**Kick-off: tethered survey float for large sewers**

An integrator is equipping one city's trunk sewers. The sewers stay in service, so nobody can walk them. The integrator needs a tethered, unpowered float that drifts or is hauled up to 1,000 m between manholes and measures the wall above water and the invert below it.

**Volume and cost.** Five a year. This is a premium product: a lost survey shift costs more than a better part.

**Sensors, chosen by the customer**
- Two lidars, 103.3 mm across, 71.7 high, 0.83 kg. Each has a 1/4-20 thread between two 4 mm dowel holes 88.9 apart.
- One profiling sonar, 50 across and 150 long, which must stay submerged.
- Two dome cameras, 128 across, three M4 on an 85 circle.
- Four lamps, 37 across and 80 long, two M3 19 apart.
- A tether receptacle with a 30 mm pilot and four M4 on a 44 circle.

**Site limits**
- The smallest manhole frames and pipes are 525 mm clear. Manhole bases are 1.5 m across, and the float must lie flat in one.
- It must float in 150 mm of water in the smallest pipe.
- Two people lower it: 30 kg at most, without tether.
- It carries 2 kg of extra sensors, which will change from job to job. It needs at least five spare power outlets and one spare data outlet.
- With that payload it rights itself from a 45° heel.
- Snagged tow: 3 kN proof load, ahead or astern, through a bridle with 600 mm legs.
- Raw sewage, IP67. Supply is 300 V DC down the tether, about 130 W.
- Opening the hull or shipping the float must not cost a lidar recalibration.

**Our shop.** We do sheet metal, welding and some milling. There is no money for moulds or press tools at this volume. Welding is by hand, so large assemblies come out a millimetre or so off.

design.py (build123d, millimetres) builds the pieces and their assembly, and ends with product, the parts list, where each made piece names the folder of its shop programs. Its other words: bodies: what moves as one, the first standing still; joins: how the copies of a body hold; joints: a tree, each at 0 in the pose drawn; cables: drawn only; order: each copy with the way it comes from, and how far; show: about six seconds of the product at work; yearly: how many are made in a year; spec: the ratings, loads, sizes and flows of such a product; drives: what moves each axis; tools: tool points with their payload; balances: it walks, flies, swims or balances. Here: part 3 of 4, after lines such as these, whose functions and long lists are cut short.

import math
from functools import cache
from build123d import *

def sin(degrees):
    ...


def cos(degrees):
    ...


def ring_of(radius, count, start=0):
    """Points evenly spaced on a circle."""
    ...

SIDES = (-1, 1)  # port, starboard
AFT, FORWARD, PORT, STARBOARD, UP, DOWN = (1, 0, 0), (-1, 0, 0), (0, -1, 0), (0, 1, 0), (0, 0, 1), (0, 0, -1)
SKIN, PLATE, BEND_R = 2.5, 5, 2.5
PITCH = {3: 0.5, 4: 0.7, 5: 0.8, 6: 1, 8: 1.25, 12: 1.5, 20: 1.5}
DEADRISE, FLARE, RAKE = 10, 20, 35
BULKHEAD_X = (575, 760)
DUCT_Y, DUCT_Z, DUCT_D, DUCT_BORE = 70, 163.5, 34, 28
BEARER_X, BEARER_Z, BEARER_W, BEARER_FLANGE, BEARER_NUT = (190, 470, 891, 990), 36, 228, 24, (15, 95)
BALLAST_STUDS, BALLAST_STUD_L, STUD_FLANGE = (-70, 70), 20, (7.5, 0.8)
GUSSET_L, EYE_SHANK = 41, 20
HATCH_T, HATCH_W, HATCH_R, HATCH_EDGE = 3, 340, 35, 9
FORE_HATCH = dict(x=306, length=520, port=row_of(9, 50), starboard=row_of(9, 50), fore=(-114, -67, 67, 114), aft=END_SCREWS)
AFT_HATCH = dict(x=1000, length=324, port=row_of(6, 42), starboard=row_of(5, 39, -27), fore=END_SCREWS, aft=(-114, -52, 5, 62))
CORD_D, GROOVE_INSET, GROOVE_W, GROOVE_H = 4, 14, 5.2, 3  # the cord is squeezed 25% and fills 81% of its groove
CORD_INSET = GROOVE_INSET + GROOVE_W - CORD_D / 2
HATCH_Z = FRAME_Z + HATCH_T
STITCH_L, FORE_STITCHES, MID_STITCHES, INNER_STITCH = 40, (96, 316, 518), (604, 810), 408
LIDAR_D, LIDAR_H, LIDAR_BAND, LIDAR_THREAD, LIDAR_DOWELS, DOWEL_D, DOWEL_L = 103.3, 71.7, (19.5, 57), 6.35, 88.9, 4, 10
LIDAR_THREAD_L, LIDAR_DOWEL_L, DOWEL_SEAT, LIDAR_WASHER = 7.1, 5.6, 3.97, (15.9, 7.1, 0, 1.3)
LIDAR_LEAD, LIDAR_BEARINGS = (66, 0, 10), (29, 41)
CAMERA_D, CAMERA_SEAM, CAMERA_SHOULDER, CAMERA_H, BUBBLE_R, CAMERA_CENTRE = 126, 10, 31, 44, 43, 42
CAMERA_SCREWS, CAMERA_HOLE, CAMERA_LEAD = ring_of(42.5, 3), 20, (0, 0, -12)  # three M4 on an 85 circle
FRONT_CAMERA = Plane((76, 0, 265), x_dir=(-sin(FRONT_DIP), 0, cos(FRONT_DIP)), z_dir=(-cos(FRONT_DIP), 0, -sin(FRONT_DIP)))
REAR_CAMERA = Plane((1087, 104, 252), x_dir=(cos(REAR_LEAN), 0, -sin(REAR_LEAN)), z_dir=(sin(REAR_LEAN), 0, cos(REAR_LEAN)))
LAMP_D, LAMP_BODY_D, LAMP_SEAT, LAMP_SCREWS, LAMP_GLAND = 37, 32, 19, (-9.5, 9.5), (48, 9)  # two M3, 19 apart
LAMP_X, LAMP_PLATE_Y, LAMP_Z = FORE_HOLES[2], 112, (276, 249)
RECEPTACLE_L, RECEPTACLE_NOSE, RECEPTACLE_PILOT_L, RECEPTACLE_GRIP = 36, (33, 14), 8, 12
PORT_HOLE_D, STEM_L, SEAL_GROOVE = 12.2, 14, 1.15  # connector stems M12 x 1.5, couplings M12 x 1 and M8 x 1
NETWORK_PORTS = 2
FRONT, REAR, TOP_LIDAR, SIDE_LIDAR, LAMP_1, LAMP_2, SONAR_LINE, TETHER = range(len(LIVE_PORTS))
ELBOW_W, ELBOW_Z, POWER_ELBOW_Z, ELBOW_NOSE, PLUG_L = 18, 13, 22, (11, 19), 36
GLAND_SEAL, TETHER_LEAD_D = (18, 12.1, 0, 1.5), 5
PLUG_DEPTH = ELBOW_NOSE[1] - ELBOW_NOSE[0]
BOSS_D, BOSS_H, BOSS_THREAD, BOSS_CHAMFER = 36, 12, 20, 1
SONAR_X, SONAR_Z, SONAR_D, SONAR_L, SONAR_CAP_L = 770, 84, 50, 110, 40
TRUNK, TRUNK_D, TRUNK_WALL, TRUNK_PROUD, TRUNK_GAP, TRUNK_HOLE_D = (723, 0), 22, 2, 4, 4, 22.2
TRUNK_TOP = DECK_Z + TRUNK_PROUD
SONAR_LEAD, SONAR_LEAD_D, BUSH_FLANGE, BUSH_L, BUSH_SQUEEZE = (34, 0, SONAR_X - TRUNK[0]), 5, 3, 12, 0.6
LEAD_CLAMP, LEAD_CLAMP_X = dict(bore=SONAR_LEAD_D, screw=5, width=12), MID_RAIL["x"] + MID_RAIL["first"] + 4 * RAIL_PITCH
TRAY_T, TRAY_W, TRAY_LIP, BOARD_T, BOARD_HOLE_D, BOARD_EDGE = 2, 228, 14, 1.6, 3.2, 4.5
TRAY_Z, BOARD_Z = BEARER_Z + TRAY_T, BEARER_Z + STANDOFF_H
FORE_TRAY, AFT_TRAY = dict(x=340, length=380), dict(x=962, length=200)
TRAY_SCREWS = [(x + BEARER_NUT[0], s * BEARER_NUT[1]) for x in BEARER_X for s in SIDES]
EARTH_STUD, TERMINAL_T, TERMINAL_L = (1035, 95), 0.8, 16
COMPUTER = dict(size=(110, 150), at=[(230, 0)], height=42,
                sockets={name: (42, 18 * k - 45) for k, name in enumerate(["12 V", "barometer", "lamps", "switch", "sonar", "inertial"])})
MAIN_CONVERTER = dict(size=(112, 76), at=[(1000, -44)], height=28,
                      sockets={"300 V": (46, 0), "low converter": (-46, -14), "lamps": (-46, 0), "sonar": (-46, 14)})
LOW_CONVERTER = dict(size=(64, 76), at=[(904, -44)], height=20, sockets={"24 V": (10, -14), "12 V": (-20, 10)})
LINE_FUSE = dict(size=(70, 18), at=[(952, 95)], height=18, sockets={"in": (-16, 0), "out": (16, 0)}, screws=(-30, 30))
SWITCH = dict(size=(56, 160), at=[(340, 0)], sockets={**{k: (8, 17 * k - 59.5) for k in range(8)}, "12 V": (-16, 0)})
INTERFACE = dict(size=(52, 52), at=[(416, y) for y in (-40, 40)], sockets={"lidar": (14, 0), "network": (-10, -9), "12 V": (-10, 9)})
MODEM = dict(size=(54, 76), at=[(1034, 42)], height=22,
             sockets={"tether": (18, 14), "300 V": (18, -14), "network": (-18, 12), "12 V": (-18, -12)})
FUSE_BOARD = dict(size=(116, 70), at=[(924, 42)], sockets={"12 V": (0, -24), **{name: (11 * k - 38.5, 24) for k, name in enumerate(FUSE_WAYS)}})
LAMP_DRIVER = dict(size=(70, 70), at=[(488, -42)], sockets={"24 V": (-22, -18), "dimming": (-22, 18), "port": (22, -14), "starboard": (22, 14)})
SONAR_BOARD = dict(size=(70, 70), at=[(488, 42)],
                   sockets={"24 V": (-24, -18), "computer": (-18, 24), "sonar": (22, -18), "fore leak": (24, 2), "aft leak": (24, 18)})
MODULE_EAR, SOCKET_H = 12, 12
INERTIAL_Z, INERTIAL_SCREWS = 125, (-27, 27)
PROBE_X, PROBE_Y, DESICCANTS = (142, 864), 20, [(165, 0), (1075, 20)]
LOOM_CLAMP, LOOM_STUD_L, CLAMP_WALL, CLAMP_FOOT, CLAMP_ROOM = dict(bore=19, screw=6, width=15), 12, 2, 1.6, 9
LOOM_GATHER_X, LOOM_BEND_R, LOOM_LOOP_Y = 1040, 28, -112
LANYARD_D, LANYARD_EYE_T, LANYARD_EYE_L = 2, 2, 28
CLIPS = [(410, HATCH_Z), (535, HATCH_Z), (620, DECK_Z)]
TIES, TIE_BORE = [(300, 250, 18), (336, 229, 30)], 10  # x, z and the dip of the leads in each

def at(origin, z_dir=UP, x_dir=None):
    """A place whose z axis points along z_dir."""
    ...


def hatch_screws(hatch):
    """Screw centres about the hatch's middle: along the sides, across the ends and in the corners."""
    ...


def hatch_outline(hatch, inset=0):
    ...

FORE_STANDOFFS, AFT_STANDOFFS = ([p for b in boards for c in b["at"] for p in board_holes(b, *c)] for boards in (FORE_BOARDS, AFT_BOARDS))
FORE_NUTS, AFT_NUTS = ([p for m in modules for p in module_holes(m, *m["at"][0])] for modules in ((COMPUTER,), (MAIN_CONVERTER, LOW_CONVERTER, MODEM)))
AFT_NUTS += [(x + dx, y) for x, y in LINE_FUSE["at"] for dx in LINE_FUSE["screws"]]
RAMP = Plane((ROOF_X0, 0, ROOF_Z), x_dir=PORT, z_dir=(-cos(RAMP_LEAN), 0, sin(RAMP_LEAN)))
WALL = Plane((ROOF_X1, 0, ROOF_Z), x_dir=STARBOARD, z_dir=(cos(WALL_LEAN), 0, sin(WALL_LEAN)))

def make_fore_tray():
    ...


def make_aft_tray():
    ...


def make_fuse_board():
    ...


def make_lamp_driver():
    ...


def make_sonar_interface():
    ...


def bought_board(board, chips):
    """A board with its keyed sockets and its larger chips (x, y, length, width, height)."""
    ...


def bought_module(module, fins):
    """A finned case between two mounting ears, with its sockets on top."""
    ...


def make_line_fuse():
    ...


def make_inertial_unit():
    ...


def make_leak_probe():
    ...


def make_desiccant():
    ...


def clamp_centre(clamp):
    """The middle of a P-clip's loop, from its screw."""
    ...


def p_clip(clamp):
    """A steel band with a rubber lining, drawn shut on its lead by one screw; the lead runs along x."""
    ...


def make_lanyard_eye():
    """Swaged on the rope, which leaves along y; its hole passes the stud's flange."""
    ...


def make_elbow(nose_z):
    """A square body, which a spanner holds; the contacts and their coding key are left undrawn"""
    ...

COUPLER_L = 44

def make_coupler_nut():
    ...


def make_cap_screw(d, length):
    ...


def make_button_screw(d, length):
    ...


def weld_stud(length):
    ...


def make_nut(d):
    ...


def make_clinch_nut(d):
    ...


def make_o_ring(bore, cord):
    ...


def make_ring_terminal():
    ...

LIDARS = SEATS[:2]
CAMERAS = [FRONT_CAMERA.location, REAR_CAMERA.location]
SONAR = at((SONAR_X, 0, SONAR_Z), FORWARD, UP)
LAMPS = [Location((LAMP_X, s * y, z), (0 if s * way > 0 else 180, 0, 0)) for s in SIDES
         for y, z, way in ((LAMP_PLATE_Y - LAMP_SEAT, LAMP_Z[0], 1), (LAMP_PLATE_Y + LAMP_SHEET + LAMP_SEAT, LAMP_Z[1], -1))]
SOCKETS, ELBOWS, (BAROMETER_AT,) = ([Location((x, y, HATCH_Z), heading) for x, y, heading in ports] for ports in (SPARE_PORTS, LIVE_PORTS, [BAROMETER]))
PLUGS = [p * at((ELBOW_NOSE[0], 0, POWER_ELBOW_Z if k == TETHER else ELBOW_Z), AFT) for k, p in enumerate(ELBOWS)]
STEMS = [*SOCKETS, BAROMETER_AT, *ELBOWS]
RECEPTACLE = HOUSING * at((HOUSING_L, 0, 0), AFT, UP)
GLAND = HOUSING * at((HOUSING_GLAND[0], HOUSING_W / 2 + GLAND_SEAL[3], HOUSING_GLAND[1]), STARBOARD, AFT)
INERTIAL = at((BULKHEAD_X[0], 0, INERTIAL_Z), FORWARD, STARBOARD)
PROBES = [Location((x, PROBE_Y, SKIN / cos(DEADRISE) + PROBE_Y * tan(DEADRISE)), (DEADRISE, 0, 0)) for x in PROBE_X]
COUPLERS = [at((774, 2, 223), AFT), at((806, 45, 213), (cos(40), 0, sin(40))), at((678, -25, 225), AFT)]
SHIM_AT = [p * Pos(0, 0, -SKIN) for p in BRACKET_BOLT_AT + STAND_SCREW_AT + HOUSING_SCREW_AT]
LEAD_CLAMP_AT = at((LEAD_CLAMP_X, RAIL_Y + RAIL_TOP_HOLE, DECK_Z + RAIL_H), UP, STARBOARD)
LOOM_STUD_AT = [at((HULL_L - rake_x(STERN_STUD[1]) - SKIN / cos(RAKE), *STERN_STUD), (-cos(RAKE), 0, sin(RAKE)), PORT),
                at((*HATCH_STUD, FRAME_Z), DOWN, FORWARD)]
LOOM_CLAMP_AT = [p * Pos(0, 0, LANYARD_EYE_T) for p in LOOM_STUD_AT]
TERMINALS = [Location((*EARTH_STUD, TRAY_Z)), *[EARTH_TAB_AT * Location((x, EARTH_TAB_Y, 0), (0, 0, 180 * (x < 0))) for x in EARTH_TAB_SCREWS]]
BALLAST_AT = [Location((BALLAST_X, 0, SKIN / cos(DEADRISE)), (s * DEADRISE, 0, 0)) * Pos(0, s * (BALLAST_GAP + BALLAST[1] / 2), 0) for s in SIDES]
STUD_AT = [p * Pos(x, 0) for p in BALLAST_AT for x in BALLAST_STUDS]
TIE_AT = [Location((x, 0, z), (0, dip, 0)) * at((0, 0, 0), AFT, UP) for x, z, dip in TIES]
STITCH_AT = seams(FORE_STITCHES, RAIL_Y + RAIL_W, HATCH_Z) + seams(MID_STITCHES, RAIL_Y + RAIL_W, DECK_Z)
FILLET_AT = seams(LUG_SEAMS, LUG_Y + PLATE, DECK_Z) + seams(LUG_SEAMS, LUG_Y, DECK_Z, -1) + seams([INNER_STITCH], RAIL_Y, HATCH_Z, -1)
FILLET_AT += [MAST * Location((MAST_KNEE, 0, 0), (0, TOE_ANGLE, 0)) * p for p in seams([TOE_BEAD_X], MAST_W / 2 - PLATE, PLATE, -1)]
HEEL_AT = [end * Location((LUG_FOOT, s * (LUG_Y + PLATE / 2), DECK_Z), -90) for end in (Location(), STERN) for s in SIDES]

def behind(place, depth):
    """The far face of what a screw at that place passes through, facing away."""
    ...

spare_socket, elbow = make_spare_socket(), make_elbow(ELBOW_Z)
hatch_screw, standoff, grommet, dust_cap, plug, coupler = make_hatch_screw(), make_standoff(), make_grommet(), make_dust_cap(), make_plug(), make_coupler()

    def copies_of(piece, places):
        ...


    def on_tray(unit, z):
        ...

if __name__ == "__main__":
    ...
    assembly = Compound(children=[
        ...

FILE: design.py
        *copies_of(elbow, ELBOWS[LAMP_1:SONAR_LINE]),  # Lamp elbow
        *copies_of(plug, PLUGS[LAMP_1:SONAR_LINE]),  # Lamp plug
        ELBOWS[SONAR_LINE] * elbow,  # Sonar elbow-1
        PLUGS[SONAR_LINE] * plug,  # Sonar plug-1
        ELBOWS[TETHER] * make_elbow(POWER_ELBOW_Z),  # Power elbow-1
        PLUGS[TETHER] * plug,  # Power plug-1
        *copies_of(make_o_ring(12, 1.5), [p * Pos(0, 0, SEAL_GROOVE / 2) for p in STEMS]),  # Connector O-ring
        *copies_of(make_nut(12), [behind(p, HATCH_T) for p in STEMS]),  # Connector nut
        *copies_of(coupler, COUPLERS[:2]),  # Lidar coupler
        *copies_of(make_coupler_nut(), COUPLERS[:2]),  # Coupler nut
        COUPLERS[2] * coupler,  # Camera coupler-1

        Location((FORE_TRAY["x"], 0, BEARER_Z)) * make_fore_tray(),  # Fore tray-1
        Location((AFT_TRAY["x"], 0, BEARER_Z)) * make_aft_tray(),  # Aft tray-1
        *copies_of(make_clinch_nut(5), [at((x, y, BEARER_Z - SKIN), DOWN) for x, y in TRAY_SCREWS]),  # Bearer nut
        *copies_of(make_button_screw(5, 12), [Location((x, y, TRAY_Z)) for x, y in TRAY_SCREWS]),  # Tray screw
        *copies_of(standoff, [Location((x, y, BEARER_Z)) for x, y in FORE_STANDOFFS + AFT_STANDOFFS]),  # Standoff
        *copies_of(make_button_screw(3, 6), [Location((x, y, BOARD_Z + BOARD_T)) for x, y in FORE_STANDOFFS + AFT_STANDOFFS]),  # Board screw
        *copies_of(make_clinch_nut(4), [at((x, y, BEARER_Z), DOWN) for x, y in FORE_NUTS + AFT_NUTS + [EARTH_STUD]]),  # Tray nut
        *copies_of(make_cap_screw(4, 8), [Location((x, y, TRAY_Z + 2)) for x, y in FORE_NUTS + AFT_NUTS]),  # Module screw
        *copies_of(make_ring_terminal(), TERMINALS),  # Earth terminal
        *copies_of(make_cap_screw(4, 8), [p * Pos(0, 0, TERMINAL_T) for p in TERMINALS]),  # Earth screw
        *copies_of(make_line_fuse(), on_tray(LINE_FUSE, TRAY_Z)),  # Line fuse
        *copies_of(bought_module(COMPUTER, 9), on_tray(COMPUTER, TRAY_Z)),  # Computer
        *copies_of(bought_module(MAIN_CONVERTER, 5), on_tray(MAIN_CONVERTER, TRAY_Z)),  # Main converter
        *copies_of(bought_module(LOW_CONVERTER, 1), on_tray(LOW_CONVERTER, TRAY_Z)),  # Low converter
        *copies_of(bought_board(SWITCH, [(-14, 35, 16, 16, 3), (-14, -35, 12, 24, 5)]), on_tray(SWITCH, BOARD_Z)),  # Network switch
        *copies_of(bought_board(INTERFACE, [(8, 17, 10, 8, 4)]), on_tray(INTERFACE, BOARD_Z)),  # Lidar interface
        *copies_of(bought_module(MODEM, 1), on_tray(MODEM, TRAY_Z)),  # Tether modem
        *copies_of(make_fuse_board(), on_tray(FUSE_BOARD, BOARD_Z)),  # Fuse board
        *copies_of(make_lamp_driver(), on_tray(LAMP_DRIVER, BOARD_Z)),  # Lamp driver
        *copies_of(make_sonar_interface(), on_tray(SONAR_BOARD, BOARD_Z)),  # Sonar interface
        INERTIAL * make_inertial_unit(),  # Inertial unit-1
        *copies_of(make_clinch_nut(4), [behind(INERTIAL * Pos(x, 0), SKIN) for x in INERTIAL_SCREWS]),  # Bulkhead nut
        *copies_of(make_cap_screw(4, 10), [INERTIAL * Pos(x, 0, 3) for x in INERTIAL_SCREWS]),  # Inertial screw
        *copies_of(grommet, [at((x, s * DUCT_Y, DUCT_Z), AFT) for x in BULKHEAD_X for s in SIDES]),  # Grommet
        *copies_of(weld_stud(LOOM_STUD_L), LOOM_STUD_AT),  # Loom stud
        *copies_of(make_lanyard_eye(), LOOM_STUD_AT),  # Lanyard eye
        *copies_of(p_clip(LOOM_CLAMP), LOOM_CLAMP_AT),  # Loom clamp
        *copies_of(make_nut(6), [p * Pos(0, 0, CLAMP_FOOT) for p in LOOM_CLAMP_AT]),  # Loom nut

        *copies_of(make_leak_probe(), PROBES),  # Leak probe
        *copies_of(make_desiccant(), [at((x, y, HATCH_Z - HATCH_T), DOWN, AFT) for x, y in DESICCANTS]),  # Desiccant
    ])


# ================================================================ product
def made(name, material, finish):
    return {name: {"folder": name.lower().replace(" ", "_"), "material": material, "finish": finish}}


def thread(d, start, end, male=False, pitch=None):
    return {"male": male, "d": d, "pitch": pitch or PITCH[d], "from": list(start), "to": list(end)}


def unit(bought, parts):
    """The parts of one bought unit: name, then finish, material, grams and threads."""
    return {name: {"bought": bought, "finish": finish, "material": material, "grams": grams, **({"threads": threads} if threads else {})}
            for name, (finish, material, grams, *threads) in parts.items()}


def standard(names):
    return {name: {"bought": bought, "finish": "stainless steel", "material": "stainless steel 316"} for name, bought in names.items()}


SHEET, BAR, STEEL, EPDM = "aluminium 5052-H32", "aluminium 6061-T6", "stainless steel 316", "rubber EPDM"
STEM, COUPLING = thread(12, (0, 0, 0), (0, 0, -STEM_L), male=True), thread(12, (0, 0, 0), (0, 0, PLUG_DEPTH), pitch=1)
NOSE = thread(12, (ELBOW_NOSE[0], 0, ELBOW_Z), (ELBOW_NOSE[1], 0, ELBOW_Z), True, 1)
SOCKET_NOSE = thread(8, (0, 0, 15), (0, 0, 21), True, 1)
pieces = {}
for name in ("Starboard side", "Port side", "End plate", "Notch ramp", "Notch roof", "Notch wall", "Fore bulkhead", "Aft bulkhead", "Bearer", "Deck",
             "Bow lug", "Gusset", "Stern lug", "Port mid rail", "Starboard mid rail", "Fore rail", "Mast floor", "Mast side", "Mast top",
             "Camera bracket", "Port lamp bracket", "Starboard lamp bracket", "Tether cheek", "Fore tray", "Aft tray",
             "Lug knee", "Earth tab", "Mast web"):
    pieces |= made(name, SHEET, "aluminium")
for name in ("Fore frame", "Aft frame", "Fore hatch", "Aft hatch", "Sonar pad", "Stand pad", "Mast pad", "Plug boss", "Tether housing", "Sonar trunk",
             "Sonar clamp"):
    pieces |= made(name, BAR, "aluminium")
for name in ("Fuse board", "Lamp driver", "Sonar interface"):
    pieces |= made(name, "FR4", "green plastic")
pieces |= made("Camera stand", SHEET, "black paint") | made("Seat blank", BAR, "black paint") | made("Mast base", BAR, "black paint")
pieces |= made("Ballast bar", "stainless steel 304", "stainless steel")
for name, hatch in (("Fore gasket", FORE_HATCH), ("Aft gasket", AFT_HATCH)):
    girth = 0.99 * hatch_outline(hatch, CORD_INSET).wire().length
    pieces[name] = {"bought": f"O-ring cord {CORD_D} mm, 50 Shore A, spliced to a ring {girth:.0f} round", "finish": "black rubber", "material": EPDM}
for name in ("Gunwale weld", "Port notch weld", "Starboard notch weld", "Fore frame weld", "Aft frame weld", "Stitch weld", "Fillet weld",
             "Heel weld", "Tack weld", "Port corner weld", "Starboard corner weld"):
    pieces[name] = {"bought": f"TIG filler rod 5356, as laid in the {name.lower()}", "finish": "aluminium", "material": SHEET}
pieces |= standard({
    "Hatch screw": "ISO10642 M4x10", "Mast bolt": "ISO4762 M5x25", "Mast washer": "ISO7089 M5", "Mast nut": "ISO7040 M5", "Dowel": "ISO2338 4x10",
    "Stand screw": "ISO7380 M5x12", "Rail bolt": "ISO7380 M5x14", "Rail washer": "ISO7089 M5", "Rail nut": "ISO7040 M5", "Housing screw": "ISO7380 M5x12",
    "Camera screw": "ISO4762 M4x10", "Lamp screw": "ISO7380 M3x8", "Clamp bolt": "ISO4762 M6x80", "Clamp washer": "ISO7089 M6",
    "Eye washer": "ISO7089 M8", "Eye nut": "ISO7040 M8", "Connector nut": "ISO4035 M12x1.5", "Bearer nut": "CLINCH M5", "Tray nut": "CLINCH M4",
    "Bulkhead nut": "CLINCH M4", "Tray screw": "ISO7380 M5x12", "Standoff": "STANDOFF M3x10", "Board screw": "ISO7380 M3x6",
    "Module screw": "ISO4762 M4x8", "Earth screw": "ISO4762 M4x8", "Inertial screw": "ISO4762 M4x10", "Blank bolt": "ISO4017 M6x12",
    "Receptacle screw": "ISO4762 M4x20", "Ballast washer": "ISO7089 M6", "Ballast nut": "ISO7040 M6", "Loom nut": "ISO7040 M6"})
for name, size in (("Connector O-ring", "12x1.5"), ("Plug O-ring", "20x2"), ("Receptacle O-ring", "30x2")):
    pieces[name] = {"bought": f"ORING {size}", "finish": "black rubber", "material": "rubber NBR"}
pieces["Gland"] = {"bought": "GLAND M12", "finish": "black plastic"}
pieces |= unit("16-channel puck lidar 12 V 8 W with spin motor, IP67", {
    "Lidar base": ("#e4e4e2 paint", BAR, 205, thread(LIDAR_THREAD, (0, 0, 0), (0, 0, LIDAR_THREAD_L), pitch=1.27)),
    "Lidar window": ("#070b1c plastic", "PC", 45), "Lidar cap": ("#e4e4e2 paint", BAR, 95), "Lidar board": ("green plastic", "FR4", 45),
    "Lidar stator": ("copper", "copper", 45), "Lidar bearing": ("steel", "bearing steel 100Cr6", 6), "Lidar head": ("black plastic", BAR, 265),
    "Lidar magnet": ("steel", "mild steel S235", 30), "Lidar lens": ("#2a3f9e plastic", "glass", 14), "Lidar processor": ("green plastic", "FR4", 60)})
pieces |= unit("mini dome camera 12 V 7.5 W with pan and tilt motors, IP67", {
    "Camera base": ("white paint", "aluminium A380", 150, *[thread(4, (x, y, 0), (x, y, 9)) for x, y in CAMERA_SCREWS]),
    "Camera cover": ("white paint", "aluminium A380", 130), "Cover screw": ("stainless steel", STEEL, 0.6), "Camera bubble": ("#101014 clear", "PC", 30),
    "Camera board": ("green plastic", "FR4", 40), "Pan motor": ("steel", "mild steel S235", 60), "Camera yoke": ("black plastic", "ABS", 45),
    "Tilt motor": ("steel", "mild steel S235", 35), "Zoom block": ("black plastic", "PC", 50), "Camera lens": ("#22365f plastic", "glass", 4)})
pieces |= unit("subsea LED lamp 24 V 10 W, IP68", {
    "Lamp body": ("black paint", BAR, 85, *[thread(3, (x, LAMP_SEAT, 0), (x, LAMP_SEAT - 7, 0)) for x in LAMP_SCREWS]),
    "Lamp reflector": ("chrome", "ABS", 3), "Lamp LED": ("#e0b030 plastic", "silicone", 2), "Lamp lens": ("clear", "PC", 8)})
pieces |= unit("scanning sonar 24 V 6 W with stepper motor, IP68", {
    "Sonar body": ("black paint", BAR, 230), "Sonar cap": ("#b8482a plastic", "TPU", 70), "Sonar motor": ("steel", "mild steel S235", 150),
    "Sonar electronics": ("green plastic", "FR4", 35), "Sonar head": ("brass", "brass C360", 45)})
for bought, name, *part in (
        ("long-shank eye bolt M8 x 20", "Eye bolt", "blackened steel", STEEL, 60, thread(8, (0, 0, 0), (0, 0, -EYE_SHANK), male=True)),
        ("hexagon bolt 1/4-20 UNC x 1/2", "Lidar bolt", "stainless steel", STEEL, 6, thread(LIDAR_THREAD, (0, 0, 0), (0, 0, -12.7), True, 1.27)),
        ("flat washer 1/4 x 5/8", "Lidar washer", "stainless steel", STEEL, 1.6),
        ("bonded sealing washer M12, NBR", "Gland seal", "blackened steel", STEEL, 1),
        ("weld stud M6 x 20, AlMg3", "Ballast stud", "aluminium", SHEET, 1.6, thread(6, (0, 0, STUD_FLANGE[1]), (0, 0, BALLAST_STUD_L), male=True)),
        ("flanged tether receptacle 600 V 5 A with moulded lead, IP68", "Tether receptacle", "aluminium", BAR, 190,
         thread(RECEPTACLE_NOSE[0], (0, 0, RECEPTACLE_L), (0, 0, RECEPTACLE_L + RECEPTACLE_NOSE[1]), True, 2)),
        ("screw cap M33 x 2", "Tether cap", "#ee2446 plastic", "acetal (POM)", 22,
         thread(RECEPTACLE_NOSE[0], (0, 0, RECEPTACLE_L + 1), (0, 0, RECEPTACLE_L + RECEPTACLE_NOSE[1]), pitch=2)),
        ("pressure test plug M20 x 1.5", "Test plug", "blackened steel", STEEL, 120, thread(BOSS_THREAD, (0, 0, 0), (0, 0, 1 - HATCH_T - BOSS_H), male=True)),
        ("bulkhead barometer 5 V 0.1 W, M12 x 1.5, IP68", "Barometer", "stainless steel", STEEL, 30, STEM),
        ("bulkhead socket M8, D-coded, 4 poles, IP68", "Network socket", "stainless steel", STEEL, 22, STEM, SOCKET_NOSE),
        ("bulkhead socket M8, A-coded, 3 poles 4 A, IP68", "Spare socket", "stainless steel", STEEL, 22, STEM, SOCKET_NOSE),
        ("sealing cap M8 x 1, teal", "Network cap", "#4fc3b8 plastic", "PA6", 1, thread(8, (0, 0, 17), (0, 0, 21), pitch=1)),
        ("sealing cap M8 x 1, grey", "Power cap", "#55585c plastic", "PA6", 1, thread(8, (0, 0, 17), (0, 0, 21), pitch=1)),
        ("elbow bulkhead connector M12, A-coded, 8 poles 30 V 2 A, IP68", "Elbow connector", "stainless steel", STEEL, 28, STEM, NOSE),
        ("cable plug M12, A-coded, 8 poles 30 V 2 A, IP68", "Lead plug", "black plastic", "TPU", 12, COUPLING),
        ("elbow bulkhead connector M12, T-coded, 4 poles 63 V 12 A, IP68", "Lamp elbow", "stainless steel", STEEL, 28, STEM, NOSE),
        ("cable plug M12, T-coded, 4 poles 63 V 12 A, IP68", "Lamp plug", "black plastic", "TPU", 12, COUPLING),
        ("elbow bulkhead connector M12, B-coded, 5 poles 60 V 4 A, IP68", "Sonar elbow", "stainless steel", STEEL, 28, STEM, NOSE),
        ("cable plug M12, B-coded, 5 poles 60 V 4 A, IP68", "Sonar plug", "black plastic", "TPU", 12, COUPLING),
        ("elbow bulkhead connector M12, S-coded, 2 poles and earthed shell, 630 V 12 A, IP68", "Power elbow", "stainless steel", STEEL, 40, STEM,
         thread(12, (ELBOW_NOSE[0], 0, POWER_ELBOW_Z), (ELBOW_NOSE[1], 0, POWER_ELBOW_Z), True, 1)),
        ("cable plug M12, S-coded, 2 poles and earth, 630 V 12 A, IP68", "Power plug", "black plastic", "TPU", 16, COUPLING),
        ("enclosed fuse holder with a 1 A 500 V DC fuse", "Line fuse", "black plastic", "PA6", 20),
        ("in-line cable plug pair M12, green, IP68", "Lidar coupler", "#8fd3a0 plastic", "TPU", 18),
        ("in-line cable plug pair M12, green, IP68", "Coupler nut", "stainless steel", STEEL, 2),
        ("in-line cable plug pair M12, red, IP68", "Camera coupler", "#f0407a plastic", "TPU", 20),
        ("self-adhesive cable clip 22 x 8", "Cable clip", "black plastic", "PA6", 2),
        ("weld stud M6 x 12, AlMg3", "Loom stud", "aluminium", SHEET, 1, thread(6, (0, 0, STUD_FLANGE[1]), (0, 0, LOOM_STUD_L), male=True)),
        ("rubber-lined P-clip 19 x 15, DIN 3016", "Loom clamp", "stainless steel", STEEL, 12),
        ("rubber-lined P-clip 5 x 12, DIN 3016", "Lead clamp", "stainless steel", STEEL, 4),
        ("swaged eye of a coated wire rope lanyard 2 x 320", "Lanyard eye", "stainless steel", STEEL, 4),
        ("split rubber cable bush for a bore of 18 and a lead of 5", "Trunk bush", "black rubber", EPDM, 4),
        ("slotted shim M5 x 1, from a set of 0.5 to 2", "Shim", "stainless steel", STEEL, 1.5),
        ("cable tie 3.6 x 100, trimmed", "Cable tie", "black plastic", "PA6", 0.3),
        ("rubber grommet 34 x 28 x 2.5", "Grommet", "black rubber", EPDM, 4),
        ("ring terminal M4", "Earth terminal", "tin", "copper", 1),
        ("fanless computer 12 V 22 W with solid-state disk", "Computer", "black paint", BAR, 650),
        ("isolated DC converter 300 V to 24 V 200 W with input fuse and thermal cut-out", "Main converter", "aluminium", BAR, 380),
        ("DC converter 24 V to 12 V 100 W", "Low converter", "aluminium", BAR, 140),
        ("Ethernet switch board, 8 ports, 12 V 4 W", "Network switch", "green plastic", "FR4", 90),
        ("lidar interface board 12 V 0.2 W with fuse", "Lidar interface", "green plastic", "FR4", 25),
        ("enclosed power-line tether modem 12 V 3 W with touch-proof 300 V plugs", "Tether modem", "aluminium", BAR, 110),
        ("inertial sensor with compass 5 V 0.5 W", "Inertial unit", "#e8702a paint", BAR, 55),
        ("self-adhesive leak sensor", "Leak probe", "blue plastic", "PA6", 3),
        ("self-adhesive desiccant pack 25 g", "Desiccant", "white plastic", "card", 25)):
    pieces |= unit(bought, {name: part})


def copies(name, *numbers):
    return [f"{name}-{k}" for k in numbers]


def run_of(name, last, first=1):
    return copies(name, *range(first, last + 1))


def joined(kind, firsts, *seconds):
    return [[a, b, kind] for a in firsts for b in seconds]


def xyz(place, *point):
    return [round(v, 3) for v in (place * Pos(*point or (0, 0, 0))).position]


def way(place, direction=UP):
    return [round(v, 5) for v in (place * Pos(direction)).position - place.position]


ALL_SCREWS = len(hatch_screws(FORE_HATCH) + hatch_screws(AFT_HATCH))
FORE_POSTS, ALL_POSTS = len(FORE_STANDOFFS), len(FORE_STANDOFFS + AFT_STANDOFFS)
ALL_NUTS = len(FORE_NUTS + AFT_NUTS)
HULL_SIDES = ["Starboard side-1", "Port side-1"]
NOTCH = ["Notch ramp-1", "Notch roof-1", "Notch wall-1"]
FORE_BEADS, MID_BEADS = run_of("Stitch weld", 2 * len(FORE_STITCHES)), run_of("Stitch weld", len(STITCH_AT), 2 * len(FORE_STITCHES) + 1)
FILLETS = run_of("Fillet weld", len(FILLET_AT))
LUG_BEADS, INNER_BEADS, TOE_BEADS = FILLETS[:-4], FILLETS[-4:-2], FILLETS[-2:]
HEEL_BEADS, CORNER_BEADS = run_of("Heel weld", len(HEEL_AT)), ["Port corner weld-1", "Starboard corner weld-1"]

# Welds are AC TIG with 5356 filler: sealed all round on the hull, the frames and the trunk, stitched on the rails. The studs are stud-welded.
# Once the deck is on, each bulkhead is welded to it along its top edge with a 3 mm fillet, through the nearer hatch opening.
# Rails, cheeks and stand pads are tacked in pairs against a spacer block, and the finished hull is straightened before its frames are faced.
# Screws without a lock nut take a medium threadlocker, which also keeps sewage out of their threads in the aluminium.
# "glue" is the self-adhesive back of a clip, a probe or a desiccant pack. The m6 dowels are 0.02 to 0.04 tight in their reamed seats.
joins = [
    [*HULL_SIDES, "weld"],
    *joined("weld", [*run_of("End plate", 2), *NOTCH, "Fore bulkhead-1", "Aft bulkhead-1", *run_of("Bearer", 4), "Deck-1"], *HULL_SIDES),
    *joined("weld", ["Notch ramp-1", "Notch wall-1", "Aft bulkhead-1", *run_of("Sonar pad", 2)], "Notch roof-1"),
    ["Fore bulkhead-1", "Notch ramp-1", "weld"], *joined("weld", ["Fore bulkhead-1", "Aft bulkhead-1"], "Deck-1"),
    *joined("weld", ["Fore frame-1", "Aft frame-1", "Port mid rail-1", "Starboard mid rail-1", *run_of("End plate", 2), *run_of("Bow lug", 2),
                     *run_of("Gusset", 2), *run_of("Stern lug", 2), *run_of("Mast pad", 2)], "Deck-1"),
    *joined("weld", run_of("Bow lug", 2), "End plate-1"), *joined("weld", run_of("Stern lug", 2), "End plate-2"),
    *[[f"Gusset-{k}", f"Bow lug-{k}", "weld"] for k in (1, 2)],
    *[[f"Lug knee-{k + 1}", other, "weld"] for k, side in enumerate(HULL_SIDES[::-1] + HULL_SIDES) for other in (side, f"End plate-{k // 2 + 1}", "Deck-1")],
    ["Mast pad-1", "Port mid rail-1", "weld"], ["Mast pad-2", "Starboard mid rail-1", "weld"], ["Earth tab-1", "Starboard side-1", "weld"],
    *joined("weld", run_of("Fore rail", 2), "Fore hatch-1"),
    *joined("weld", [*run_of("Tether cheek", 2), *run_of("Stand pad", 2), "Plug boss-1"], "Aft hatch-1"),
    *joined("weld", run_of("Mast side", 2), "Mast floor-1", "Mast top-1", "Mast web-1"),
    *joined("weld", ["Notch roof-1", "Deck-1"], "Sonar trunk-1"),
    *[[f"Ballast stud-{k + 1}", HULL_SIDES[1 - k // 2], "weld"] for k in range(len(STUD_AT))],
    *joined("weld", [*run_of("Gunwale weld", 2), "Fore frame weld-1", "Aft frame weld-1", *MID_BEADS, *LUG_BEADS, *HEEL_BEADS], "Deck-1"),
    *[[f"Tack weld-{k}", f"Gusset-{k}", "weld"] for k in (1, 2)],
    *joined("weld", TOE_BEADS, "Mast floor-1"), *joined("weld", CORNER_BEADS, "Camera bracket-1"),
    ["Loom stud-1", "End plate-2", "weld"], ["Loom stud-2", "Aft hatch-1", "weld"],
    *joined("weld", FORE_BEADS + INNER_BEADS, "Fore hatch-1"), *joined("weld", ["Port notch weld-1", "Starboard notch weld-1"], "Notch roof-1"),
    *[[f"Dowel-{k + 1}", ["Mast top-1", "Mast side-1", "Mast side-2", "Mast floor-1"][k // 2], "press"] for k in range(8)],
    ["Dowel-9", "Mast pad-1", "press"], ["Dowel-10", "Mast pad-2", "press"], ["Dowel-11", "Sonar clamp-2", "press"],
    ["Trunk bush-1", "Sonar trunk-1", "press"],
    *[[f"Bearer nut-{k + 1}", f"Bearer-{k // 2 + 1}", "press"] for k in range(8)],
    *joined("press", run_of("Bulkhead nut", 2), "Fore bulkhead-1"),
    *joined("press", run_of("Standoff", FORE_POSTS) + run_of("Tray nut", 4), "Fore tray-1"),
    *joined("press", run_of("Standoff", ALL_POSTS, FORE_POSTS + 1) + run_of("Tray nut", ALL_NUTS + 1, 5), "Aft tray-1"),
    *joined("glue", [*run_of("Cable clip", 2), "Desiccant-1"], "Fore hatch-1"), ["Cable clip-3", "Deck-1", "glue"], ["Desiccant-2", "Aft hatch-1", "glue"],
    *joined("glue", run_of("Leak probe", 2), "Starboard side-1"),
    *joined("clamp", run_of("Sonar clamp", 2), "Sonar body-1"),
]


def lidar_rotor(k):
    return [f"Lidar head-{k}", f"Lidar magnet-{k}", f"Lidar processor-{k}", *copies("Lidar lens", 2 * k - 1, 2 * k)]


def whole_lidar(k):
    return [*[f"Lidar {part}-{k}" for part in ("base", "window", "cap", "board", "stator")], *copies("Lidar bearing", 2 * k - 1, 2 * k), *lidar_rotor(k)]


def whole_camera(k):
    return [*[f"Camera {part}-{k}" for part in ("base", "cover", "bubble", "board", "yoke", "lens")], *run_of("Cover screw", 3 * k, 3 * k - 2),
            f"Pan motor-{k}", f"Tilt motor-{k}", f"Zoom block-{k}"]


def whole_lamp(k):
    return [f"Lamp {part}-{k}" for part in ("body", "reflector", "LED", "lens")]


bodies, joints, drives = {"hull": HULL_SIDES, "sonar head": ["Sonar head-1"]}, [], []


def driven(name, on, moves, place, origin, axis, motor, rated, peak, speed, **more):
    joints.append({"name": name, "type": "hinge", "on": on, "moves": moves, "at": xyz(place, *origin), "axis": way(place, axis), **more})
    drives.append({"joint": name, "by": motor, "rated": rated, "peak": peak, "speed": speed})


for k, (name, place) in enumerate(zip(("top", "side"), LIDARS), 1):
    bodies[f"{name} lidar head"] = lidar_rotor(k)
    driven(f"{name} lidar", "hull", f"{name} lidar head", place, (0, 0, LIDAR_H / 2), UP, [f"Lidar stator-{k}", f"Lidar magnet-{k}"], 0.02, 0.05, 7200)
driven("sonar", "hull", "sonar head", SONAR, (0, 0, SONAR_L), UP, ["Sonar motor-1", "Sonar head-1"], 0.03, 0.05, 360)
for k, (name, place) in enumerate(zip(("front", "rear"), CAMERAS), 1):
    bodies[f"{name} yoke"], bodies[f"{name} camera"] = [f"Camera yoke-{k}", f"Tilt motor-{k}"], [f"Zoom block-{k}", f"Camera lens-{k}"]
    driven(f"{name} pan", "hull", f"{name} yoke", place, (0, 0, CAMERA_SEAM), UP, [f"Pan motor-{k}", f"Camera yoke-{k}"], 0.1, 0.15, 100)
    driven(f"{name} tilt", f"{name} yoke", f"{name} camera", place, (0, 0, CAMERA_CENTRE), STARBOARD, [f"Tilt motor-{k}", f"Zoom block-{k}"],
           0.06, 0.09, 60, range=[-5, 90])


def put(names, direction=None, travel=None, path=None):
    step = {"put": [names] if isinstance(names, str) else names}
    if path:
        return step | {"path": path}
    return step | {"from": list(direction), "travel": travel} if direction else step


def group(name, *steps):
    return {"group": name, "steps": list(steps)}


def both(names, travel, first=PORT):
    """Half of the copies from one side, then the others from the other."""
    half = len(names) // 2
    return [put(names[:half], first, travel), put(names[half:], [-v for v in first], travel)]


FRONT_AXIS, REAR_AXIS = list(FRONT_CAMERA.z_dir), list(REAR_CAMERA.z_dir)
OFF_STERN_PLATE = [[70 * v for v in way(LOOM_STUD_AT[0])], [0, 0, 110]]
PLUG_NAMES = [*run_of("Lead plug", LAMP_1), *run_of("Lamp plug", 2), "Sonar plug-1", "Power plug-1"]
order = [
    put("Starboard side-1"),
    group("fore bulkhead", put("Fore bulkhead-1"), put(run_of("Bulkhead nut", 2), AFT, 10)),
    put("@fore bulkhead", PORT, 400), put("Aft bulkhead-1", PORT, 400), put("Port side-1", PORT, 250),
    put("End plate-1", FORWARD, 150), put("End plate-2", AFT, 150),
    put("Notch ramp-1", path=[list(-30 * RAMP.z_dir), [0, 0, -150]]), put("Notch wall-1", path=[list(-30 * WALL.z_dir), [0, 0, -150]]),
    put("Notch roof-1", DOWN, 170), put(run_of("Sonar pad", 2), DOWN, 150),
    *[step for k in range(1, 5) for step in (group(f"bearer {k}", put(f"Bearer-{k}"), put(copies("Bearer nut", 2 * k - 1, 2 * k), DOWN, 40)),
                                             put(f"@bearer {k}", UP, 200))],
    put(run_of("Lug knee", 4), UP, 110), put("Earth tab-1", UP, 140), put(run_of("Ballast stud", len(STUD_AT)), UP, 200),
    put("Loom stud-1", path=OFF_STERN_PLATE),
    *[put(f"{side} notch weld-1", (0, s * cos(FLARE), -sin(FLARE)), 80) for s, side in zip(SIDES, ("Port", "Starboard"))],
    group("deck", put("Deck-1"), put(["Fore frame-1", "Aft frame-1"], UP, 20), put(["Fore frame weld-1", "Aft frame weld-1"], UP, 20),
          put(["Port mid rail-1", "Starboard mid rail-1"], UP, 20), *both(MID_BEADS, 100), put(run_of("Mast pad", 2), UP, 50)),
    put("@deck", UP, 30), put(run_of("Gunwale weld", 2), UP, 50), put("Sonar trunk-1", UP, 130),
    put(run_of("Bow lug", 2), FORWARD, 70), put(run_of("Stern lug", 2), AFT, 70), put(run_of("Gusset", 2), UP, 50), put(LUG_BEADS, UP, 50),
    put(HEEL_BEADS + run_of("Tack weld", 2), UP, 50),

    *[put(names, path=[[25 * v for v in way(place)], [0, 0, 210]]) for k, place in enumerate(BALLAST_AT, 1)
      for names in (f"Ballast bar-{k}", copies("Ballast washer", 2 * k - 1, 2 * k), copies("Ballast nut", 2 * k - 1, 2 * k))],
    put(run_of("Grommet", 2), path=[[-60, 0, 0], [0, 0, 120]]), put(run_of("Grommet", 4, 3), path=[[130, 0, 0], [0, 0, 120]]),
    put("Inertial unit-1", path=[[-60, 0, 0], [0, 0, 150]]), put(run_of("Inertial screw", 2), path=[[-60, 0, 0], [0, 0, 150]]),
    put("Leak probe-1", UP, 220), put("Leak probe-2", path=[[0, 0, 60], [40, 0, 0], [0, 0, 160]]),
    group("fore tray", put("Fore tray-1"), put(run_of("Standoff", FORE_POSTS), DOWN, 15), put(run_of("Tray nut", 4), DOWN, 10),
          put(["Computer-1", "Network switch-1", *run_of("Lidar interface", 2), "Lamp driver-1", "Sonar interface-1"], UP, 30),
          put(run_of("Board screw", FORE_POSTS) + run_of("Module screw", 4), UP, 60)),
    group("aft tray", put("Aft tray-1"), put(run_of("Standoff", ALL_POSTS, FORE_POSTS + 1), DOWN, 15), put(run_of("Tray nut", ALL_NUTS + 1, 5), DOWN, 10),
          put(["Main converter-1", "Low converter-1", "Tether modem-1", "Fuse board-1", "Line fuse-1", "Earth terminal-1"], UP, 30),
          put([*run_of("Board screw", ALL_POSTS, FORE_POSTS + 1), *run_of("Module screw", ALL_NUTS, 5), "Earth screw-1"], UP, 60)),
    put("@fore tray", UP, 210), put("@aft tray", UP, 210), put(run_of("Tray screw", 8), UP, 210),
    put(run_of("Earth terminal", 3, 2), UP, 160), put(run_of("Earth screw", 3, 2), UP, 160),
    *[put(f"{name}-1", path=OFF_STERN_PLATE) for name in ("Lanyard eye", "Loom clamp", "Loom nut")],

    group("keyed clamp", put("Sonar clamp-2"), put("Dowel-11", UP, 15)),
    group("sonar", put([f"Sonar {part}-1" for part in ("body", "cap", "motor", "electronics", "head")]),
          put("@keyed clamp", AFT, 25), put("Sonar clamp-1", FORWARD, 85)),
    put("@sonar", DOWN, 130), put(run_of("Clamp washer", 4), DOWN, 70), put(run_of("Clamp bolt", 4), DOWN, 150),
    put("Trunk bush-1", UP, 60), put("Lead clamp-1", UP, 20), put("Rail bolt-9", UP, 30), put("Rail nut-9", path=[[0, 0, -12], [0, 110, 0]]),

    group("fore hatch", put("Fore hatch-1"), put(run_of("Fore rail", 2), UP, 20), *both(FORE_BEADS, 100), put(INNER_BEADS, UP, 50),
          put(run_of("Cable clip", 2), UP, 50), put("Desiccant-1", DOWN, 20)),
    # The receptacle's lead is drawn out through the gland's hole as it goes in; the gland is threaded on after it, and the plug is wired last.
    group("tether housing", put("Tether housing-1"), put("Receptacle O-ring-1", AFT, 10), put("Tether receptacle-1", AFT, 25),
          put(run_of("Receptacle screw", 4), AFT, 60), put("Gland seal-1", STARBOARD, 15), put("Gland-1", STARBOARD, 15)),
    group("aft hatch", put("Aft hatch-1"), put(run_of("Tether cheek", 2) + run_of("Stand pad", 2), UP, 20), put(["Plug boss-1", "Loom stud-2"], DOWN, 20),
          put("@tether housing", UP, 50), put(run_of("Shim", 11, 9), UP, 70), put("Shim-12", path=[[35, 0, 0], [0, 0, 70]]),
          *both(run_of("Housing screw", 4), 30),
          put([*run_of("Connector O-ring", len(STEMS)), "Plug O-ring-1"], UP, 70),
          put([*run_of("Network socket", NETWORK_PORTS), *run_of("Spare socket", len(SOCKETS) - NETWORK_PORTS), "Barometer-1",
               *run_of("Elbow connector", LAMP_1), *run_of("Lamp elbow", 2), "Sonar elbow-1", "Power elbow-1"], UP, 80),
          put(run_of("Connector nut", len(STEMS)), DOWN, 25), put("Desiccant-2", DOWN, 20),
          *[put(f"{name}-2", DOWN, 30) for name in ("Lanyard eye", "Loom clamp", "Loom nut")]),
    put(["Fore gasket-1", "Aft gasket-1"], UP, 50), put("@fore hatch", UP, 70), put("@aft hatch", UP, 70),
    put(run_of("Hatch screw", ALL_SCREWS), UP, 60), put("Cable clip-3", UP, 50),

    # The mast is built and calibrated on the bench, and goes on and comes off with its lidars.
    group("mast", put("Mast floor-1"), *both(run_of("Mast side", 2), 20), put("Mast web-1", UP, 130), put(TOE_BEADS, UP, 130), put("Mast top-1", UP, 20),
          put(run_of("Dowel", 2), UP, 15), *both(run_of("Dowel", 6, 3), 15), put(run_of("Dowel", 8, 7), DOWN, 15),
          put("Mast base-1", DOWN, 20), put(run_of("Mast washer", 4), DOWN, 30), put(run_of("Mast bolt", 4), DOWN, 50),
          put(run_of("Mast nut", 2), path=[[0, 0, 35], [-100, 0, 0]]), put(run_of("Mast nut", 4, 3), path=[[0, 0, 30], [100, 0, 0]]),
          put(whole_lidar(1), UP, 20), *[put(f"Lidar {part}-1", path=[[0, 0, -20], [-110, 0, 0]]) for part in ("washer", "bolt")],
          put(whole_lidar(2), PORT, 60), *[put(f"Lidar {part}-2", path=[[0, 20, 0], [-110, 0, 0]]) for part in ("washer", "bolt")],
          put("Seat blank-1", STARBOARD, 60), put("Blank bolt-1", path=[[0, -20, 0], [-110, 0, 0]])),
    put(run_of("Dowel", 10, 9), UP, 40), put("@mast", UP, 50), put(run_of("Mast washer", 8, 5), UP, 230), put(run_of("Mast bolt", 8, 5), UP, 250),

    group("front camera", put("Camera bracket-1"), put(CORNER_BEADS, FRONT_CAMERA.x_dir, 20), put(whole_camera(1), FRONT_AXIS, 30),
          put(run_of("Camera screw", 3), [-v for v in FRONT_AXIS], 120)),
    put("@front camera", UP, 60), put(run_of("Shim", 4), UP, 130), *both(run_of("Rail bolt", 4), 40),
    *[put(copies(f"Rail {part}", 2 * k + 1, 2 * k + 2), path=[[0, -15 * s, 0], [0, 0, 140]]) for k, s in enumerate(SIDES) for part in ("washer", "nut")],
    *[step for k, (s, side) in enumerate(zip(SIDES, ("Port", "Starboard"))) for step in (
        group(f"lamp bracket {k + 1}", put(f"{side} lamp bracket-1"), put(whole_lamp(2 * k + 2), (0, s, 0), 20),
              put(copies("Lamp screw", 4 * k + 3, 4 * k + 4), (0, -s, 0), 50)),
        put(f"@lamp bracket {k + 1}", UP, 120), put(copies("Rail bolt", 2 * k + 5, 2 * k + 6), UP, 120),
        put(copies("Rail nut", 2 * k + 5, 2 * k + 6), path=[[0, 0, -9], [0, 100 * s, 0]]),
        put(whole_lamp(2 * k + 1), UP, 90), put(copies("Lamp screw", 4 * k + 1, 4 * k + 2), (0, s, 0), 60))],

    group("rear camera", put("Camera stand-1"), put(whole_camera(2), REAR_AXIS, 30), put(run_of("Camera screw", 6, 4), [-v for v in REAR_AXIS], 90)),
    *[put(name, path=[[10 * v for v in way(place)], [0, 0, 70]]) for name, place in zip(PLUG_NAMES, PLUGS)],
    put("@rear camera", UP, 60), *[put(f"Shim-{k + 1}", path=[[45 * v for v in way(SHIM_AT[k], AFT)], [0, 0, 140]]) for k in range(4, 8)],
    *both(run_of("Stand screw", 4), 30), put("Test plug-1", UP, 50), put("Tether cap-1", AFT, 20),
    put(run_of("Network cap", NETWORK_PORTS) + run_of("Power cap", len(SOCKETS) - NETWORK_PORTS), UP, 30),
    put(run_of("Cable tie", len(TIES)), UP, 200),
    *[put([f"Lidar coupler-{k}", f"Coupler nut-{k}"], UP, 200) for k in (1, 2)],
    put("Camera coupler-1", UP, 200),  # each coupler is two plugs that come on their leads
    put("Eye bolt-1", path=[[0, 25, 0], [-60, 0, 0]]), put("Eye bolt-2", path=[[0, -25, 0], [-60, 0, 0]]),
    *both(run_of("Eye washer", 2), 40), *both(run_of("Eye nut", 2), 40),
]


def cable(d, finish, *points):
    """A lead on the hull through (point, direction) pairs."""
    return {"d": d, "finish": finish, "through": [["hull", [round(v, 2) for v in p], [round(v, 3) for v in Vector(n).normalized()]] for p, n in points]}


def socket(device, name, k=0):
    (x, y), (dx, dy) = device["at"][k], device["sockets"][name]
    if "height" in device:
        return x + dx, y + dy, TRAY_Z + device["height"] + 4
    return x + dx, y + dy, BOARD_Z + BOARD_T + (0.5 if device in (FUSE_BOARD, LAMP_DRIVER, SONAR_BOARD) else SOCKET_H - 1)


def stem(place, x=0):
    """The inner end of a connector."""
    return tuple(Vector(xyz(place, 0, 0, -STEM_L)) + Vector(x, 0, 0))


def arch(a, b, z):
    """From one socket over to another, at height z."""
    leave, arrive = (UP if a[2] < z else DOWN), (DOWN if b[2] < z else UP)
    run = Vector(b[0] - a[0], b[1] - a[1], 0)
    if leave == arrive:
        return [(a, leave), (b, arrive)]
    knee = min(run.length / 2, 45)
    knees = [Vector(a[0], a[1], z) + run.normalized() * s for s in sorted({knee, run.length - knee} if run.length > 110 else {run.length / 2})]
    return [(a, leave), *[(p, run) for p in knees], (b, arrive)]


def duct(side, lane):
    """Aft through both grommets of one side, in one of nine lanes."""
    y, z = ring_of(DUCT_BORE / 2 - 4, 9)[lane]
    return [((x, side * DUCT_Y + y, DUCT_Z + z), AFT) for x in (BULKHEAD_X[0] - 12, BULKHEAD_X[1] + 14)]


def through_clamp(place, clamp):
    _, y, z = clamp_centre(clamp)
    return [(xyz(place, s * clamp["width"] / 2, y, z), way(place, AFT)) for s in (-1, 1)]


def loom_line():
    """The loom's middle: aft to the clamp on the stern plate, across to port and back, and forward through the clamp under the hatch."""
    stern, hatch = (through_clamp(place, LOOM_CLAMP) for place in LOOM_CLAMP_AT)
    (x, y, z), r = stern[0][0], LOOM_BEND_R
    return [((LOOM_GATHER_X, y + r, z), AFT), ((x - r, y + r, z), AFT), *stern, ((x, LOOM_LOOP_Y, z), PORT), ((x, LOOM_LOOP_Y - r, z + r), UP),
            ((x, LOOM_LOOP_Y, z + 2 * r), STARBOARD), ((x, hatch[0][0][1] - r - 4, z + 2 * r), STARBOARD), *hatch,
            (Vector(hatch[1][0]) + (-30, 0, -12), (-1, 0, -0.5))]


LOOM, LANES = loom_line(), ring_of(2.9, 3) + ring_of(LOOM_CLAMP["bore"] / 2 - 2, 12)  # the three thickest leads lie in the middle


def in_loom(lane, b):
    """Along the loom in one of its lanes, and on under the aft hatch to a connector."""
    points, side, last = [], Vector(0, *LANES[lane]), Vector(AFT)
    for point, heading in LOOM:
        if (turn := last.cross(Vector(heading))).length > 1e-6:
            side = side.rotate(Axis((0, 0, 0), turn), last.get_angle(Vector(heading)))
        last = Vector(heading)
        points.append((Vector(point) + side, heading))
    end = points[-1][0]
    low = end.Z - 16
    if b[0] > end.X:
        across = math.copysign(1, b[1] - end.Y)
        return [*points, ((end.X - 22, end.Y + 22 * across, low), (0, across, 0)), ((end.X + 15, b[1] + 12 * across, low), AFT), (b, UP)]
    run = Vector(b[0] - end.X, b[1] - end.Y, 0)
    knee = Vector(b[0], b[1], low) - run.normalized() * 32
    return [*points, (knee, run), (b, UP)]


def to_hatch(a, lane, b):
    """From a socket on the aft tray."""
    return [(a, UP), *in_loom(lane, b)]


def aft_run(a, side, lane, b, loom=None):
    """From a socket in the fore bay over the notch to a socket in the aft bay, or by a lane of the loom to a connector in the aft hatch."""
    lanes = duct(side, lane)
    y = lanes[0][0][1]
    rise = [((a[0] + 55, (2 * a[1] + y) / 3, 125 + 2 * lane), (1, (y - a[1]) / 300, 0.2))] if a[0] < 440 else []
    return [(a, UP), *rise, *lanes, *([(b, DOWN)] if loom is None else in_loom(loom, b))]


def from_eye(k):
    return xyz(LOOM_STUD_AT[k], 0, LANYARD_EYE_L, LANYARD_EYE_T), way(LOOM_STUD_AT[k], STARBOARD)


def barrel(k, heading):
    """The end of an earth terminal."""
    return xyz(TERMINALS[k], TERMINAL_L, 0, 1.5), heading


def into_plug(k):
    return [(xyz(PLUGS[k], 0, 0, z), way(PLUGS[k], DOWN)) for z in (PLUG_L, PLUG_DEPTH)]


def through_coupler(k):
    return [(xyz(COUPLERS[k], 0, 0, z), way(COUPLERS[k])) for z in (0, COUPLER_L)]


def through_ties(y, z):
    return [(xyz(tie, z, -y, along), way(tie)) for tie in TIE_AT for along in (-4, 4)]


def under_clips(y):
    return [((x, y, z + 5), AFT) for x, z in CLIPS]


def from_lamp(k, upper):
    return (LAMP_X + LAMP_GLAND[0], LAMPS[k].position.Y, LAMPS[k].position.Z + (1 if upper else -1) * LAMP_GLAND[1]), AFT


def backward(points):
    return [(p, -Vector(n)) for p, n in reversed(points)]


def lamp_loop(first, second, out, back):
    """A spare bight between two lamps, laid in the bundle; out and back are where its legs pass x = 300, as (y, z)."""
    leg = lambda start, y, z: [start, ((300, y, z), (1, (y - start[0][1]) / 1200, (z - start[0][2]) / 120))]
    turn = ((322, (out[0] + back[0]) / 2, (out[1] + back[1]) / 2 - 6), (0, back[0] - out[0], back[1] - out[1]))
    return [*leg(first, *out), turn, *backward(leg(second, *back))]


RED, BLUE, GREY, BLACK = "red rubber", "blue rubber", "grey rubber", "black rubber"
TEAL, NAVY, EARTH = "#3fb4cf rubber", "#24406e rubber", "#9bb52e rubber"
POWER_PORTS = [SOCKETS[k] for k in (2, 3, 8, 7, 6, 5, 4)]

# Supply. The stop button is on the surface case: it cuts the tether's 300 V, and with it every motor. Each lead carries its return.
# The 300 V is isolated from earth. The case's insulation monitor cuts it when 2 mA leak to the earth core, and so does a leak probe's alarm
# or the loss of the link. Fuse holder, modem and converter are enclosed, so no 300 V part can be touched with a hatch off.
#   300 V DC, 0.44 A: tether receptacle - power plug and elbow - line fuse (1 A) - modem's line filter - main converter.
#       The tether's earth core goes to the hull's earth tab, from there to the tray, and through the connectors' shells to hatch and housing.
#   24 V, 4.9 A of 8.3, main converter: low converter; lamp driver (fuse 2.5 A) - ring of four lamps, 1.7 A;
#       sonar interface (plug-in fuse 0.5 A) - sonar, 0.25 A, whose own board drives its stepper and reads its home sensor;
#       sonar interface (a second fuse, 0.25 A) - leak alarm, which a fault in the sonar or its lead doesn't reach.
#   12 V, 5.4 A of 8.3, low converter - fuse board: computer 1.8 A; switch 0.35 A; modem 0.25 A; spare sockets 0.5 A;
#       each lidar interface - lidar, 0.7 A, whose own board drives its motor and reads its encoder;
#       each camera, 0.65 A, whose own board drives its pan and tilt steppers.
#   5 V, computer: inertial unit and barometer. 5 V, the leak alarm's own regulator: both leak probes.
# Data. Lidars, cameras, computer, modem and two spare sockets meet at the switch; the sonar talks RS-485; the computer dims the lamps.
# Codings on deck: S for 300 V, T for the lamps' 24 V, B for the sonar's, and A for lidars and cameras, which share one pin-out of 12 V and Ethernet.
# The leads inside the hull end in plugs, which are left undrawn
cables = [
    cable(TETHER_LEAD_D, BLACK, (xyz(RECEPTACLE), FORWARD), (xyz(GLAND, 0, 0, -6), STARBOARD), (xyz(GLAND, 0, 0, 22), STARBOARD),
          ((1010, 70, 229), (1, 0.1, -0.6)), *into_plug(TETHER)),
    cable(6, GREY, (xyz(LIDARS[0], *LIDAR_LEAD), AFT), ((722, 8, 335), DOWN), ((728, 30, 250), (0.3, 0.3, -1)), ((778, 45, 203), AFT),
          *through_coupler(1), ((884, 52, 232), (1, 0.45, -0.8)), *into_plug(TOP_LIDAR)),
    cable(6, GREY, (xyz(LIDARS[1], *LIDAR_LEAD), AFT), ((690, -73, 308), (1, 0, -0.7)), ((716, -58, 268), (0.3, 0.7, -1)), ((744, -8, 228), (1, 0.6, -0.4)),
          *through_coupler(0), ((862, 34, 219), (1, 0.9, -0.2)), ((916, 56, 211), (1, 0.1, 0)), *into_plug(SIDE_LIDAR)),
    cable(5, NAVY, (xyz(CAMERAS[0], *CAMERA_LEAD), way(CAMERAS[0], DOWN)), ((230, -3, 254), (1, 0, -0.05)),
          *through_ties(0, -2.4), *under_clips(-6), *through_coupler(2)),
    cable(6, TEAL, through_coupler(2)[1], ((760, -40, 226), (1, -0.1, 0)), ((805, -20, 220), (1, 0.8, -0.4)), *into_plug(FRONT)),
    cable(4.5, BLACK, (xyz(CAMERAS[1], *CAMERA_LEAD), way(CAMERAS[1], DOWN)), ((1100, 116, 213), (1, 0.3, -0.2)), ((1169, 122, 211), AFT),
          ((1186, 105, 211), PORT), *into_plug(REAR)),
    *[cable(4, BLACK, from_lamp(k, True), ((235, 0.6 * LAMPS[k].position.Y, 280), (1, -0.006 * LAMPS[k].position.Y, -0.15)),
            *through_ties(2 * s, 2), *under_clips(3 + 3 * s), *run, *into_plug(port))
      for k, s, port, run in ((0, -1, LAMP_1, [((715, 20, 196), AFT), ((770, 22, 196), (1, 0.1, 0)), ((845, 36, 202), (1, 0.2, 0)), ((945, 48, 204), (1, 0.1, 0))]),
                              (2, 1, LAMP_2, [((715, 26, 196), AFT), ((770, 31, 196), (1, 0.2, 0)), ((815, 53, 203), (1, 0.6, 0.2))]))],
    cable(4, BLACK, *lamp_loop(from_lamp(0, False), from_lamp(1, True), (-9, 248), (-48, 238))),
    cable(4, BLACK, *lamp_loop(from_lamp(2, False), from_lamp(3, True), (9, 248), (48, 242))),
    cable(4, BLACK, *lamp_loop(from_lamp(1, False), from_lamp(3, False), (-22, 238), (22, 238))),
    cable(SONAR_LEAD_D, BLACK, (xyz(SONAR, *SONAR_LEAD), UP), ((*TRUNK, TRUNK_TOP + BUSH_FLANGE), UP), ((TRUNK[0], 26, 228), (0, 1, 0.3)),
          *through_clamp(LEAD_CLAMP_AT, LEAD_CLAMP), ((765, 131, 218), (1, 0.2, -0.25)), *into_plug(SONAR_LINE)),

    cable(LANYARD_D, "stainless steel", from_eye(0), ((1150, 122, 165), (-1, 0.8, -0.2)), ((1100, 142, 140), (-1, 0, -0.2)), ((1022, 142, 128), FORWARD),
          ((1008, 142, 142), UP), ((1022, 144, 156), AFT), ((1068, 140, 174), (1, -0.3, 0.7)), *backward([from_eye(1)])),
    cable(5, RED, *to_hatch(socket(LINE_FUSE, "in"), 0, stem(ELBOWS[TETHER], 2))),
    cable(5, RED, *arch(socket(LINE_FUSE, "out"), socket(MODEM, "tether"), 98)),
    cable(3, EARTH, barrel(1, FORWARD), ((968, 135, 92), UP), *in_loom(3, stem(ELBOWS[TETHER], -3))),
    cable(3, EARTH, barrel(2, AFT), ((1074, 112, 56), (0, -1, -1)), barrel(0, FORWARD)),
    cable(5, RED, *arch(socket(MODEM, "300 V"), socket(MAIN_CONVERTER, "300 V"), 100)),
    cable(3.5, RED, *arch(socket(MAIN_CONVERTER, "low converter"), socket(LOW_CONVERTER, "24 V"), 90)),
    cable(5, RED, *arch(socket(LOW_CONVERTER, "12 V"), socket(FUSE_BOARD, "12 V"), 90)),
    cable(3, RED, *arch(socket(FUSE_BOARD, "modem"), socket(MODEM, "12 V"), 88)),
    cable(3, RED, *to_hatch(socket(FUSE_BOARD, "front camera"), 11, stem(ELBOWS[FRONT], 3))),
    cable(3, RED, *to_hatch(socket(FUSE_BOARD, "rear camera"), 13, stem(ELBOWS[REAR], 3))),
    cable(3, RED, *to_hatch(socket(FUSE_BOARD, "spare"), 12, stem(POWER_PORTS[0], -3))),
    *[cable(3, RED, *arch(stem(a, 3), stem(b, -3), HATCH_Z - STEM_L - 20)) for a, b in zip(POWER_PORTS, POWER_PORTS[1:])],
    cable(4, RED, *aft_run(socket(LAMP_DRIVER, "24 V"), -1, 6, socket(MAIN_CONVERTER, "lamps"))),
    cable(3, RED, *aft_run(socket(SONAR_BOARD, "24 V"), -1, 8, socket(MAIN_CONVERTER, "sonar"))),
    cable(4, RED, *aft_run(socket(COMPUTER, "12 V"), -1, 1, socket(FUSE_BOARD, "computer"))),
    cable(3, RED, *aft_run(socket(SWITCH, "12 V"), -1, 0, socket(FUSE_BOARD, "switch"))),
    cable(3, RED, *aft_run(socket(INTERFACE, "12 V", 0), -1, 7, socket(FUSE_BOARD, "top lidar"))),
    cable(3, RED, *aft_run(socket(INTERFACE, "12 V", 1), 1, 6, socket(FUSE_BOARD, "side lidar"))),
    cable(5, GREY, *aft_run(socket(INTERFACE, "lidar", 0), 1, 4, stem(ELBOWS[TOP_LIDAR]), 1)),
    cable(5, GREY, *aft_run(socket(INTERFACE, "lidar", 1), 1, 0, stem(ELBOWS[SIDE_LIDAR]), 2)),
    cable(4, BLACK, *aft_run(socket(LAMP_DRIVER, "port"), -1, 5, stem(ELBOWS[LAMP_1]), 7)),
    cable(4, BLACK, *aft_run(socket(LAMP_DRIVER, "starboard"), 1, 5, stem(ELBOWS[LAMP_2]), 5)),
    *[cable(4, BLUE, *aft_run(socket(SWITCH, k), *run)) for k, *run in (
        (0, -1, 4, stem(SOCKETS[0]), 9), (1, -1, 3, stem(SOCKETS[1]), 8), (4, 1, 3, socket(MODEM, "network")),
        (6, 1, 2, stem(ELBOWS[FRONT], -2), 6), (7, 1, 1, stem(ELBOWS[REAR], -2), 14))],
    cable(3, GREY, *aft_run(socket(COMPUTER, "barometer"), -1, 2, stem(BAROMETER_AT), 10)),
    cable(4, GREY, *aft_run(socket(SONAR_BOARD, "sonar"), 1, 8, stem(ELBOWS[SONAR_LINE]), 4)),
    cable(2.5, GREY, (socket(SONAR_BOARD, "aft leak"), UP), *duct(1, 7), ((848, 22, 55), DOWN), (xyz(PROBES[1], 0, 0, 8), way(PROBES[1], DOWN))),
    cable(2.5, GREY, *arch(xyz(PROBES[0], 0, 0, 8), socket(SONAR_BOARD, "fore leak"), 104)),
    cable(4, BLUE, *arch(socket(COMPUTER, "switch"), socket(SWITCH, 3), 110)),
    *[cable(4, BLUE, *arch(socket(INTERFACE, "network", k), socket(SWITCH, port), 86)) for k, port in ((0, 2), (1, 5))],
    cable(3, GREY, *arch(socket(COMPUTER, "lamps"), socket(LAMP_DRIVER, "dimming"), 112)),
    cable(3, GREY, *arch(socket(COMPUTER, "sonar"), socket(SONAR_BOARD, "computer"), 112)),
    cable(3, GREY, (socket(COMPUTER, "inertial"), UP), ((320, 35, 120), AFT), (xyz(INERTIAL, 0, 0, 24), AFT)),
]
